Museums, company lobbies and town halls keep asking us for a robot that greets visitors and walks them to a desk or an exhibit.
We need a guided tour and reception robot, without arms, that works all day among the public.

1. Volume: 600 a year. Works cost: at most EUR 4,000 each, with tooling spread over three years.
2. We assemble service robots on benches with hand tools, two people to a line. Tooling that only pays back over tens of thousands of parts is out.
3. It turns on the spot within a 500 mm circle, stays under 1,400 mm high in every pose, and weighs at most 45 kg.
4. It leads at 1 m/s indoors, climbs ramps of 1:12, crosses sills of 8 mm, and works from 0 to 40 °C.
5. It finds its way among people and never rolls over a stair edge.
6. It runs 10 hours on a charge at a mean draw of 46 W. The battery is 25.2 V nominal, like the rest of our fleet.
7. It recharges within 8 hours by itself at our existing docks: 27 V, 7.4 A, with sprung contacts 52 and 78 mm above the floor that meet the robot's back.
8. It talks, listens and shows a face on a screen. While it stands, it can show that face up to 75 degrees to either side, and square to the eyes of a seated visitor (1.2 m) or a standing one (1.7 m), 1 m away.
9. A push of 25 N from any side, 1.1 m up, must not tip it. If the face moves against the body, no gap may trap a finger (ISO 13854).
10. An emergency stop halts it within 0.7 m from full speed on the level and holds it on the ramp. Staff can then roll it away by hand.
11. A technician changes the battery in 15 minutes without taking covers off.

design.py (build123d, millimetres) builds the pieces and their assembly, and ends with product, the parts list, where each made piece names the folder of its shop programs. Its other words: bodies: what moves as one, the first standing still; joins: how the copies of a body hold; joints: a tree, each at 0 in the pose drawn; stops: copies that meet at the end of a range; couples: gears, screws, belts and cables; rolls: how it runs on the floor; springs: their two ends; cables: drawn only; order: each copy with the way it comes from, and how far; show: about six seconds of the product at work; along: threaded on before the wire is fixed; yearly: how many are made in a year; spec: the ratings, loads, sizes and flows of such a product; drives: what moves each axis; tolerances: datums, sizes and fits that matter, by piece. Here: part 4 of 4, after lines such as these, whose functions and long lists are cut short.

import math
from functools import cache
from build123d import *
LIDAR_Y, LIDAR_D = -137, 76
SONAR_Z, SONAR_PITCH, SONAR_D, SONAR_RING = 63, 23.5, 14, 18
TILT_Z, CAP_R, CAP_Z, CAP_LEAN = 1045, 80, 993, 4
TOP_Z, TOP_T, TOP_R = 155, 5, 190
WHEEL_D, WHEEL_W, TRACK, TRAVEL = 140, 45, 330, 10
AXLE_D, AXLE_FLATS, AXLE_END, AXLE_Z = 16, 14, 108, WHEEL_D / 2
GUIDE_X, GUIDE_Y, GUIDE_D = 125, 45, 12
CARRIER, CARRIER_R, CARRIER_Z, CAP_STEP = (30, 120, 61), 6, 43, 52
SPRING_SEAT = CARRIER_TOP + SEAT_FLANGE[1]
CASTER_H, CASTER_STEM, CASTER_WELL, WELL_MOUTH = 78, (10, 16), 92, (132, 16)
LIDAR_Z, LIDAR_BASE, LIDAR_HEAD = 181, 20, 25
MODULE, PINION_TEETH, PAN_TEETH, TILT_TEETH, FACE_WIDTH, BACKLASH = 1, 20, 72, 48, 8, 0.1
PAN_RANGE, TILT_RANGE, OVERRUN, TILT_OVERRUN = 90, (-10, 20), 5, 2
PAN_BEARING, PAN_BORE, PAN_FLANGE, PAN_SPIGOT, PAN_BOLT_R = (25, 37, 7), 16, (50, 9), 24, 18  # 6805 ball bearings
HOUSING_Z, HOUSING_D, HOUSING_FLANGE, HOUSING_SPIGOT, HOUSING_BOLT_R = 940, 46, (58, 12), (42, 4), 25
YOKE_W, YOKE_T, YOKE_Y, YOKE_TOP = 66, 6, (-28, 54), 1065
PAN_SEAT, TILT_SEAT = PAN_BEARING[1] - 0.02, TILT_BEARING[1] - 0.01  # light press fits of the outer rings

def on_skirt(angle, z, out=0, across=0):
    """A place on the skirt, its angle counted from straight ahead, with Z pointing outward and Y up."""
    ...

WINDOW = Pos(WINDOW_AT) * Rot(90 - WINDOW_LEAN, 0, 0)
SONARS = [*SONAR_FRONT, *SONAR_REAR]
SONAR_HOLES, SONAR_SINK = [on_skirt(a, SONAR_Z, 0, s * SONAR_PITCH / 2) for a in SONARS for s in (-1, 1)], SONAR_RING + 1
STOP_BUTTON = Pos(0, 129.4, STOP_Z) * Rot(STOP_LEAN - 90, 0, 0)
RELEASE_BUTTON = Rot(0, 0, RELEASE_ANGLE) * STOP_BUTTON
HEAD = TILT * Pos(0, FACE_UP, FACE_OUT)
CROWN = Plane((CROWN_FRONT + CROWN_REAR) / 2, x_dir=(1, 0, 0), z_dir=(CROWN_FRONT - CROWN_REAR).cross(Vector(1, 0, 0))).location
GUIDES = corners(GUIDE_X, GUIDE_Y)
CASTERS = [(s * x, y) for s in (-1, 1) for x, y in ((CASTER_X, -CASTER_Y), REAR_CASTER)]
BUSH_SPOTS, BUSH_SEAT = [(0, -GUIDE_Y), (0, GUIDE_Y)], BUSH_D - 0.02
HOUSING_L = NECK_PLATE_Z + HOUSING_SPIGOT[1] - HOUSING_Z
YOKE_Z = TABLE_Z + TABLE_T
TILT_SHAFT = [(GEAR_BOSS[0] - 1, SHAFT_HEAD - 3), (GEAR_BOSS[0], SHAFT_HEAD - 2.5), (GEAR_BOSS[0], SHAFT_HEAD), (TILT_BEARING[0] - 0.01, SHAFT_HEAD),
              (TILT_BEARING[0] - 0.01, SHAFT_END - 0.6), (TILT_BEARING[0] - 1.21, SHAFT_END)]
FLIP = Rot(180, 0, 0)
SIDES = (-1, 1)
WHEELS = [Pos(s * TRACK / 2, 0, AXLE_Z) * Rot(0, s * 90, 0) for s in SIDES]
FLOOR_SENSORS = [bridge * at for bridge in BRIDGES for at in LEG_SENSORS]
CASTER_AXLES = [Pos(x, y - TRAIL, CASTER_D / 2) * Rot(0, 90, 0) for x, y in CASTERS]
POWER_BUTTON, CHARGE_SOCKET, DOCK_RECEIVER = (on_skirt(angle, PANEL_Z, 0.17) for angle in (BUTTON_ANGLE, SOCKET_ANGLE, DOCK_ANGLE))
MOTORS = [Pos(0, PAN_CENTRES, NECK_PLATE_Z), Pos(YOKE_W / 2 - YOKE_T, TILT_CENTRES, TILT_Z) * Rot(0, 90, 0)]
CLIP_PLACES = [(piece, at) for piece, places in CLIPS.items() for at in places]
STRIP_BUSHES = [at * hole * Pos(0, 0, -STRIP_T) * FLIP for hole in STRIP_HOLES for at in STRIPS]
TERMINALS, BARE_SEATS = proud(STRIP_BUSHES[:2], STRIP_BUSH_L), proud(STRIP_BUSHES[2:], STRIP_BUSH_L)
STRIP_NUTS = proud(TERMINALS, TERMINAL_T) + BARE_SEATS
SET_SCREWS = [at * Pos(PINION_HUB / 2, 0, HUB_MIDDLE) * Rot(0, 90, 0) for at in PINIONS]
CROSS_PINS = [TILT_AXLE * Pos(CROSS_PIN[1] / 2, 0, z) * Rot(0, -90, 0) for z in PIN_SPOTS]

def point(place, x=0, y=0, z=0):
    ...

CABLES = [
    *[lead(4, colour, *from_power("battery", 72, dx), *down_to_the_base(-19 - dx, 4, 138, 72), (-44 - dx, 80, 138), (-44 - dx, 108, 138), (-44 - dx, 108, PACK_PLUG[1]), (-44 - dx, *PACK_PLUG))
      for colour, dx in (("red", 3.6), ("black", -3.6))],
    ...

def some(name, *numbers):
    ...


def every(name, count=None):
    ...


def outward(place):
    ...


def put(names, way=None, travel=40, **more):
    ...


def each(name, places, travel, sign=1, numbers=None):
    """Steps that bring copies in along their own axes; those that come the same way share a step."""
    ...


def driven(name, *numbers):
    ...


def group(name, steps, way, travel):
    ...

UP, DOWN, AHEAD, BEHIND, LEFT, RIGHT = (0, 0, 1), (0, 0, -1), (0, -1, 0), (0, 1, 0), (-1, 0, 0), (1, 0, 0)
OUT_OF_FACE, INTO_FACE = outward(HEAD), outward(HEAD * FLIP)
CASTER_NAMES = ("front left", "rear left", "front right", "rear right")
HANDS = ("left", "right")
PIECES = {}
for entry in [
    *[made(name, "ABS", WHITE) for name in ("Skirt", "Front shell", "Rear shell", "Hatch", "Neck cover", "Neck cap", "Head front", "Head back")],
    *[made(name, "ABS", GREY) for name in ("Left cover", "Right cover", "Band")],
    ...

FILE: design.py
BODIES = {
    "frame": ["Bottom plate-1"],
    **{f"{hand} carrier": [f"Carrier-{k}", f"Axle cap-{k}", f"Hub motor stator-{k}", *(copy for name in ("Linear bushing", "Spring seat", "Axle clamp screw") for copy in some(name, 2 * k - 1, 2 * k))]
       for k, hand in enumerate(HANDS, 1)},
    **{f"{hand} wheel": [f"Hub motor wheel-{k}"] for k, hand in enumerate(HANDS, 1)},
    **{f"{name} caster {part}": [f"Caster {part}-{k}"] for k, name in enumerate(CASTER_NAMES, 1) for part in ("fork", "wheel")},
    "lidar head": ["Lidar head-1"],
    "pan pinion": ["Neck motor shaft-1", "Pinion-1", "Set screw-1"],
    "turret": ["Pan shaft-1", *every("Pan bearing inner ring", 2), "Retaining ring-1", "Pan dowel-1", "Pan gear-1", "Turntable-1", "Yoke-1", *every("Yoke screw"),
               *some("Stop post", 3, 4, 5), *every("Stop sleeve", 3), "Pan stop screw-3", *every("Tilt stop screw"),
               "Neck motor-2", *every("Tilt motor screw"), *every("Tilt bearing outer ring", 2), "Neck cap-1", *every("Cap screw")],
    "tilt pinion": ["Neck motor shaft-2", "Pinion-2", "Set screw-2"],
    "head": ["Tilt shaft-1", *every("Tilt bearing inner ring", 2), "Tilt gear-1", *every("Tilt lever", 2), *every("Cross pin", 3), *every("Head arm", 2), *every("Head arm screw"),
             "Head frame-1", *every("Head standoff", 6), "Interaction board-1", "Heat sink-1", "Modem-1", *every("Head board screw"), *every("Head camera", 2), *every("Head camera screw"),
             "Display-1", *every("Display pad", 2), *every("Antenna", 2), "Head front-1", "Head back-1", "Face window-1", *every("Head screw"),
             *every("Arm dowel", 4), *every("Face tape", 6), "Microphone ring-1", "Microphone gasket-1"],
}

JOINS = [
    *[[f"{name}-{k}", f"Carrier-{(k + 1) // 2}", "press"] for name in ("Linear bushing", "Spring seat") for k in range(1, 5)],
    # Buffers and stop sleeves are rubber, stretched over what they sit on
    *[[f"{name}-{k}", f"Guide-{k}", "press"] for name in ("Rubber buffer", "Bump stop") for k in range(1, 5)],
    *[[name, "Computer bracket-1", "press"] for name in every("Standoff", 4)],
    *[[name, "Head frame-1", "press"] for name in every("Head standoff", 6)], *[[name, "Battery strap-1", "press"] for name in every("Driver standoff", 4)],
    *[[name, "Computer bracket-1", "press"] for name in every("Fan nut", 4) + some("Clinch nut", 1, 2)], *[[name, "Slot liner-1", "press"] for name in some("Clinch nut", 3, 4)],
    *[[f"Clinch nut-{k + 4}", f"Shell bracket-{k}", "press"] for k in range(1, 5)], *[[f"Cable tie-{k}", f"Cross bracket-{k}", "tie"] for k in (1, 2)],
    *[[f"Clinch nut-{k + 8}", f"Cross bracket-{(k + 1) // 2}", "press"] for k in range(1, 5)], *[[f"Arm dowel-{k}", f"Head arm-{(k + 1) // 2}", "press"] for k in range(1, 5)],
    # The inner rings are a push fit, held between shoulder and retaining ring rather than by their grip
    *[[f"Pan bearing {which} ring-{k}", seat, "press"] for k in (1, 2) for which, seat in (("outer", "Pan housing-1"), ("inner", "Pan shaft-1"))],
    *[[name, "Yoke-1", "press"] for name in every("Tilt bearing outer ring", 2)],
    ["Pan dowel-1", "Pan shaft-1", "press"], *[[f"Stop sleeve-{k}", f"Stop post-{k + 2}", "press"] for k in range(1, 4)],
    *[[f"Cross pin-{k}", other, "press"] for k, hub in enumerate(("Tilt lever-1", "Tilt lever-2", "Tilt gear-1"), 1) for other in (hub, "Tilt shaft-1")],
    # Adhesive tape; behind the face it is optically clear, so that the touch layer reads through the window
    ["Display-1", "Face window-1", "glue"], ["Depth window-1", "Skirt-1", "glue"], ["Battery pad-1", "Battery strap-1", "glue"], ["Release battery-1", "Pillar-1", "glue"], ["Heat sink-1", "Interaction board-1", "glue"],
    *[[name, "Head frame-1", "glue"] for name in every("Display pad", 2)], *[[name, "Head back-1", "glue"] for name in every("Antenna", 2)],
    *[[f"Cable clip-{k}", piece, "glue"] for k, (piece, _) in enumerate(CLIP_PLACES, 1)],
    *[["Microphone gasket-1", other, "glue"] for other in ("Head back-1", "Microphone ring-1")],
    # The foam of the tape lets the plastic rim grow against the glass
    *[[name, other, "glue"] for name in every("Face tape", 6) for other in ("Head front-1", "Face window-1")],
]


def hinge(name, on, moves, at, axis, **more):
    return {"name": name, "type": "hinge", "on": on, "moves": moves, "at": list(at), "axis": list(axis), **more}


JOINTS = [
    # A wheel drops below the casters only into a hollow of the floor, or when the robot is lifted
    *[{"name": f"{hand} suspension", "type": "slide", "on": "frame", "moves": f"{hand} carrier", "at": [s * GUIDE_X, 0, AXLE_Z], "axis": list(UP), "range": [-TRAVEL, TRAVEL]}
      for s, hand in zip(SIDES, HANDS)],
    *[hinge(f"{hand} wheel", f"{hand} carrier", f"{hand} wheel", point(at), RIGHT) for at, hand in zip(WHEELS, HANDS)],
    *[hinge(f"{name} caster swivel", "frame", f"{name} caster fork", (x, y, CASTER_H - 6), UP) for name, (x, y) in zip(CASTER_NAMES, CASTERS)],
    *[hinge(f"{name} caster roll", f"{name} caster fork", f"{name} caster wheel", point(at), RIGHT) for name, at in zip(CASTER_NAMES, CASTER_AXLES)],
    hinge("lidar", "frame", "lidar head", (0, LIDAR_Y, LIDAR_Z + LIDAR_BASE), UP),
    # The ranges of pan and tilt are the controller's; the stop posts meet 5 and 2 degrees further on. At rest and without power the motors' brakes hold the head
    hinge("pan", "frame", "turret", (0, 0, HOUSING_Z + HOUSING_L / 2), UP, range=[-PAN_RANGE, PAN_RANGE]),
    hinge("pan pinion", "frame", "pan pinion", point(MOTORS[0]), UP),
    hinge("tilt", "turret", "head", (0, 0, TILT_Z), LEFT, range=list(TILT_RANGE)),
    hinge("tilt pinion", "turret", "tilt pinion", point(MOTORS[1]), LEFT),
]


def clips_on(piece):
    numbers = [k for k, (name, _) in enumerate(CLIP_PLACES, 1) if name == piece]
    return each("Cable clip", [at for _, at in CLIP_PLACES], 10, numbers=numbers)


def wheel_unit(k):
    """It is lowered over its two guides."""
    return group(f"wheel unit {k}", [put(f"Carrier-{k}"), put(some("Linear bushing", 2 * k - 1, 2 * k), DOWN, 60), put(some("Spring seat", 2 * k - 1, 2 * k), UP, 10),
                                     put([f"Hub motor stator-{k}", f"Hub motor wheel-{k}"], UP, 40), put(f"Axle cap-{k}", UP, 20),
                                     *driven("Axle clamp screw", 2 * k - 1, 2 * k)], UP, 135)


def caster_unit(k):
    return group(f"caster unit {k}", [put(f"Caster bridge-{k}"), put([f"Caster {part}-{k}" for part in ("stem", "fork", "wheel")], DOWN, 55), put(f"Caster nut-{k}", UP, 15),
                                      *each("Floor sensor", FLOOR_SENSORS, 30, numbers=(2 * k - 1, 2 * k)), *driven("Floor sensor screw", *range(4 * k - 3, 4 * k + 1))], UP, 70)


def shell_bracket_unit(k, way):
    return group(f"shell bracket unit {k}", [put(f"Shell bracket-{k}"), put(f"Clinch nut-{k + 4}", AHEAD, 10)], way, 40)

def stop_unit(k, way, travel):
    return group(f"stop unit {k}", [put(f"Stop post-{k + 2}"), put(f"Stop sleeve-{k}", way, 12)], way, travel)


def cross_bracket_unit(k):
    return group(f"cross bracket unit {k}", [put(f"Cross bracket-{k}"), put(f"Clinch nut-{2 * k + 7}", RIGHT, 10), put(f"Clinch nut-{2 * k + 8}", LEFT, 10)], BEHIND, 40)


# Service: on a lift with a tray under the door, the pack comes down through it. The fan is cleaned through the hatch; the rear shell comes off for fuses, plugs, power board, regulator, controller and computer.
# With the shells off and the neck's leads unplugged, four screws under the shoulder plate free neck and head as one, and open both buttons, pan motor, amplifier and speakers.
# With its leads unplugged and the liner off, the skirt slides up the column and lays driver and casters open; a wheel pulls out sideways once its cap is off.
ORDER = [
    put("Bottom plate-1"),
    *group("strap unit", [put("Battery strap-1"), put(every("Driver standoff", 4), DOWN, 10), put("Battery pad-1", DOWN, 75), *clips_on("Battery strap-1")], UP, 40),
    *driven("Strap screw"),
    put(every("Post", 6), UP), *driven("Post foot screw"),
    *[step for k in range(1, 5) for step in caster_unit(k)], *driven("Bridge screw"),
    # The foot screws of the guides are run in loose, and tightened once the carriers are on
    put(every("Guide", 4), UP), *driven("Guide foot screw"), put(every("Rubber buffer", 4), UP, 130),
    *wheel_unit(1), *wheel_unit(2), put(every("Bump stop", 4), UP), put(every("Wheel spring", 4), UP, 70),
    put("Wheel driver-1", UP), *driven("Driver screw"),
    # The top plate is pressed down on the springs with 115 N while its screws go in
    *group("top plate unit", [put("Top plate-1"), put("Harness grommet-1", UP, 10), *clips_on("Top plate-1"), put(every("Pillar", 2), UP), *driven("Pillar foot screw"),
                              put("Navigation computer-1", UP), *driven("Computer screw"),
                              *group("camera unit", [put("Camera bracket-1"), put("Depth camera-1", AHEAD, 20), *driven("Depth camera screw")], DOWN, 30),
                              *driven("Bracket screw", 7, 8)], UP, 40), *driven("Top plate screw"),
    put("Gusset-1", LEFT, 20), put("Gusset-2", RIGHT, 20), *driven("Gusset screw"), *driven("Pillar screw", *range(1, 9)),
    *group("computer bracket unit", [put("Computer bracket-1"), put(every("Standoff", 4), DOWN, 10), put(every("Fan nut", 4), BEHIND, 10),
                                     put(some("Clinch nut", 1, 2), AHEAD, 10), put("Fan-1", AHEAD, 20), *driven("Fan screw"),
                                     put("Controller board-1", UP, 80), *driven("Controller screw")], UP, 50), *driven("Bracket screw", 1, 2, 3, 4),
    *group("lidar unit", [put("Lidar bracket-1"), put(["Lidar base-1", "Lidar head-1"], UP), *driven("Lidar screw")], UP, 40), *driven("Bracket screw", 5, 6),
    *group("skirt unit", [put("Skirt-1"), put("Depth window-1", outward(WINDOW), 15), *each("Ultrasonic sensor", [on_skirt(a, SONAR_Z) for a in SONARS], 15, -1),
                          *each("Sensor sleeve", SONAR_HOLES, 10), put(every("Charging strip", 2), BEHIND, 10), *driven("Strip screw"), *each("Strip bush", STRIP_BUSHES, 15),
                          *each("Ring terminal", TERMINALS, 10), *each("Strip nut", STRIP_NUTS, 10),
                          put("Power button-1", outward(POWER_BUTTON), 35), put("Power button nut-1", outward(POWER_BUTTON * FLIP), 30),
                          put("Charge socket-1", outward(CHARGE_SOCKET), 30), put("Charge socket nut-1", outward(CHARGE_SOCKET * FLIP), 25),
                          put("Dock receiver-1", BEHIND, 25), put("Dock receiver nut-1", AHEAD, 25), *clips_on("Skirt-1")], UP, 760),
    put(every("Deck washer", 4), UP), *driven("Deck screw"),
    *group("liner unit", [put("Slot liner-1"), put(some("Clinch nut", 3, 4), BEHIND, 10)], UP, 60), *driven("Liner screw"),
    *[step for k, way in enumerate((LEFT, RIGHT) * 2, 1) for step in shell_bracket_unit(k, way)], *cross_bracket_unit(1), *cross_bracket_unit(2),
    *driven("Pillar screw", *range(9, 21)), put(every("Cable tie", 2), in_place="tied"),
    put("Charge regulator-1", BEHIND), *driven("Charger screw"), put(every("Board spacer", 4), BEHIND, 10), put("Power board-1", BEHIND), *driven("Power board screw"),
    put("Release battery-1", LEFT),
    *group("shoulder unit", [put("Shoulder plate-1"), put("Shoulder grommet-1", UP, 10), put(every("Speaker", 2), DOWN),
                             *driven("Speaker screw"), put("Amplifier-1", UP), *driven("Amplifier screw")], UP, 60), *driven("Shoulder screw"),
    put("Band-1", UP, 220), put(some("Cover washer", 1, 2, 3, 4), UP), *driven("Band screw"),
    *group("neck unit", [put("Pan housing-1"), put(["Pan bearing outer ring-1", "Pan bearing inner ring-1"], DOWN, 10), put(["Pan bearing outer ring-2", "Pan bearing inner ring-2"], UP, 10),
                         put("Neck plate-1", UP, 10), *driven("Housing screw"), put(["Neck motor-1", "Neck motor shaft-1"], DOWN, 30), *driven("Pan motor screw"),
                         *group("pan shaft unit", [put("Pan shaft-1"), put("Pan dowel-1", UP, 20)], UP, 50), put("Retaining ring-1", DOWN, 10), put("Pinion-1", UP, 20),
                         *each("Set screw", SET_SCREWS, 8, numbers=[1]), put("Pan gear-1", UP, 25), put(some("Stop post", 1, 2), UP, 10), *driven("Pan stop screw", 1, 2),
                         put(every("Neck post", 4), DOWN), *driven("Neck plate screw"),
                         *group("neck cover unit", [put("Neck cover-1"), put("Stop button-1", outward(STOP_BUTTON), 40), put("Stop button nut-1", outward(STOP_BUTTON * FLIP), 40),
                                                    put("Release button-1", outward(RELEASE_BUTTON), 42), put("Release button nut-1", outward(RELEASE_BUTTON * FLIP), 40)], UP, 225),
                         put(some("Cover washer", 5, 6, 7, 8), UP), *driven("Neck cover screw")], UP, 40),
    put(some("Neck post foot screw", 1, 2), path=[[0, 0, -68], [0, 120, 0]]), put(some("Neck post foot screw", 3, 4), path=[[0, 0, -68], [0, -120, 0]]),
    *group("turntable unit", [put("Turntable-1"), put("Stop post-3", DOWN, 10), *driven("Pan stop screw", 3), put("Stop sleeve-1", DOWN, 12)], UP, 30),
    put("Yoke-1", UP, 20), *driven("Yoke screw"), *stop_unit(2, RIGHT, 10), *stop_unit(3, LEFT, 10), *driven("Tilt stop screw"),
    put(["Tilt bearing outer ring-1", "Tilt bearing inner ring-1"], LEFT, 10), put(["Tilt bearing outer ring-2", "Tilt bearing inner ring-2"], RIGHT, 10),
    put("Tilt lever-2", path=[[-14, 0, 0], [0, 0, 50]]), put("Tilt lever-1", path=[[14, 0, 0], [0, 0, 50]]), put("Tilt shaft-1", LEFT, 95),
    put(["Neck motor-2", "Neck motor shaft-2"], LEFT, 105), *driven("Tilt motor screw"), put("Tilt gear-1", RIGHT, 25), *each("Cross pin", CROSS_PINS, 25),
    put("Pinion-2", RIGHT, 20), *each("Set screw", SET_SCREWS, 8, numbers=[2]),
    put("Neck cap-1", UP, 130), *driven("Cap screw"),
    # The arms stand on their dowels in the levers, and the back of the head hangs on the arms while the frame is plugged in and set on their outer dowels
    *[step for k in (1, 2) for step in group(f"arm unit {k}", [put(f"Head arm-{k}"), put(f"Arm dowel-{2 * k - 1}", INTO_FACE, 12), put(f"Arm dowel-{2 * k}", OUT_OF_FACE, 12)], OUT_OF_FACE, 20)],
    *group("head back unit", [put("Head back-1"), put(every("Antenna", 2), OUT_OF_FACE, 30), put("Microphone gasket-1", outward(HEAD * CROWN * FLIP), 10),
                              put("Microphone ring-1", outward(HEAD * CROWN * FLIP), 10)], OUT_OF_FACE, 135),
    *group("head core", [put("Head frame-1"), put(every("Head standoff", 6), OUT_OF_FACE, 10), put(["Interaction board-1", "Modem-1"], INTO_FACE, 20), *driven("Head board screw"),
                         put("Heat sink-1", INTO_FACE, 10), put(every("Head camera", 2), OUT_OF_FACE, 10), *driven("Head camera screw"),
                         put(every("Display pad", 2), OUT_OF_FACE, 10)], OUT_OF_FACE, 60), *driven("Head arm screw"),
    *group("face unit", [put("Head front-1"), put(every("Face tape", 6), OUT_OF_FACE, 10), put("Face window-1", OUT_OF_FACE, 10), put("Display-1", INTO_FACE, 20)], OUT_OF_FACE, 30),
    *driven("Head screw"),
    put("Left cover-1", LEFT, 100), put("Right cover-1", RIGHT, 100), put(some("Cover washer", 15, 16), LEFT), put(some("Cover washer", 17, 18), RIGHT),
    *driven("Side cover screw"), *driven("Slot end screw"),
    put("Front shell-1", AHEAD, 200), *driven("Front shell screw"), put("Rear shell-1", BEHIND, 200), put(some("Cover washer", 9, 10, 11, 12), BEHIND),
    *driven("Rear shell screw"), put("Hatch-1", BEHIND, 70), put(some("Cover washer", 13, 14), BEHIND), *driven("Hatch screw"),
    put("Battery-1", DOWN, 80), put("Battery door-1", DOWN, 10), *driven("Door screw"),
]

BEARING_SEATS = [("Pan housing", "JS7", [[PAN_SEAT / 2, 0, z] for z in (4, HOUSING_L - 4)]), ("Pan shaft", "js6", [[PAN_BEARING[0] / 2, 0, 4]]),
                 ("Yoke", "JS7", [[s * (YOKE_W / 2 - 2), 0, TILT_Z - YOKE_Z] for s in SIDES]), ("Tilt shaft", "js6", [[TILT_SHAFT[3][0] / 2, 0, 0]])]
SWIVELS = [f"{name} caster swivel" for name in CASTER_NAMES]

product = {
    "name": "Guided tour reception robot",
    "yearly": 600,
    "pieces": PIECES,
    "bodies": BODIES,
    "joins": JOINS,
    "joints": JOINTS,
    "stops": [{"joint": f"{hand} suspension", "at": at, "between": pair} for k, hand in enumerate(HANDS, 1)
              for at, pair in ((-TRAVEL, [f"Carrier-{k}", f"Rubber buffer-{2 * k}"]), (TRAVEL, [f"Spring seat-{2 * k}", f"Bump stop-{2 * k}"]))],
    "springs": [{"copy": f"Wheel spring-{k}", "from": ["frame", [x, y, TOP_Z]], "to": [f"{HANDS[x > 0]} carrier", [x, y, SPRING_SEAT]]} for k, (x, y) in enumerate(GUIDES, 1)],
    "couples": [{"follows": "pan pinion", "drive": "pan", "ratio": -PAN_TEETH / PINION_TEETH, "between": ["Pinion-1", "Pan gear-1"]},
                {"follows": "tilt pinion", "drive": "tilt", "ratio": -TILT_TEETH / PINION_TEETH, "between": ["Pinion-2", "Tilt gear-1"]}],
    # Pan and tilt: the gear motor's torque times the spur pair, less 5 per cent. Their brakes hold 0.06 x 45 x 3.6 = 9.7 and 0.06 x 45 x 2.4 = 6.5 N m
    "drives": [*[{"joint": f"{hand} wheel", "by": [f"Hub motor stator-{k}", f"Hub motor wheel-{k}"], "rated": 5, "peak": 10, "speed": 984, "brake": True} for k, hand in enumerate(HANDS, 1)],
               {"joint": "pan", "by": ["Neck motor-1", "Neck motor shaft-1"], "rated": 5, "peak": 10, "speed": 60, "brake": True},
               {"joint": "tilt", "by": ["Neck motor-2", "Neck motor shaft-2"], "rated": 3.4, "peak": 6.8, "speed": 30, "brake": True},
               {"joint": "lidar", "by": ["Lidar base-1", "Lidar head-1"], "rated": 0.005, "peak": 0.015, "speed": 3600}],
    "rolls": {"along": list(AHEAD), "wheels": [*[[f"{hand} wheel", f"Hub motor wheel-{k}"] for k, hand in enumerate(HANDS, 1)],
                                               *[[f"{name} caster roll", f"Caster wheel-{k}"] for k, name in enumerate(CASTER_NAMES, 1)]]},
    "tolerances": {**{name: {"general": "ISO 2768-mK", "features": [{"at": at, "size": size} for at in seats]} for name, size, seats in BEARING_SEATS},
                   "Carrier": {"general": "ISO 2768-mK", "features": [{"at": [x, y, CARRIER[2] / 2], "d": BUSH_SEAT, "size": "JS7", "position": 0.05} for x, y in BUSH_SPOTS]}},
    "cables": CABLES,
    "order": ORDER,
    "show": [{"move": {"tilt": -10, "lidar": 360, "left suspension": 0, "right suspension": 0}, "seconds": 0.7},
             {"move": {"tilt": 15, "lidar": 720, "roll": 60, **dict.fromkeys(SWIVELS, 180)}, "seconds": 0.9},
             {"move": {"tilt": 0, "lidar": 1440, "roll": 600}, "seconds": 1.6},
             {"move": {"pan": 70, "tilt": 20, "lidar": 2160}, "seconds": 1.3},
             {"move": {"pan": -40, "tilt": 0, "lidar": 2880}, "seconds": 1.9},
             {"move": {"pan": 0, "lidar": 3240}, "seconds": 0.8}],
    "spec": {"size": [450, 450, 1220], "grams": 38400, "volts": 25.2, "watts": 46, "run_hours": 10, "celsius": [0, 40]},
}
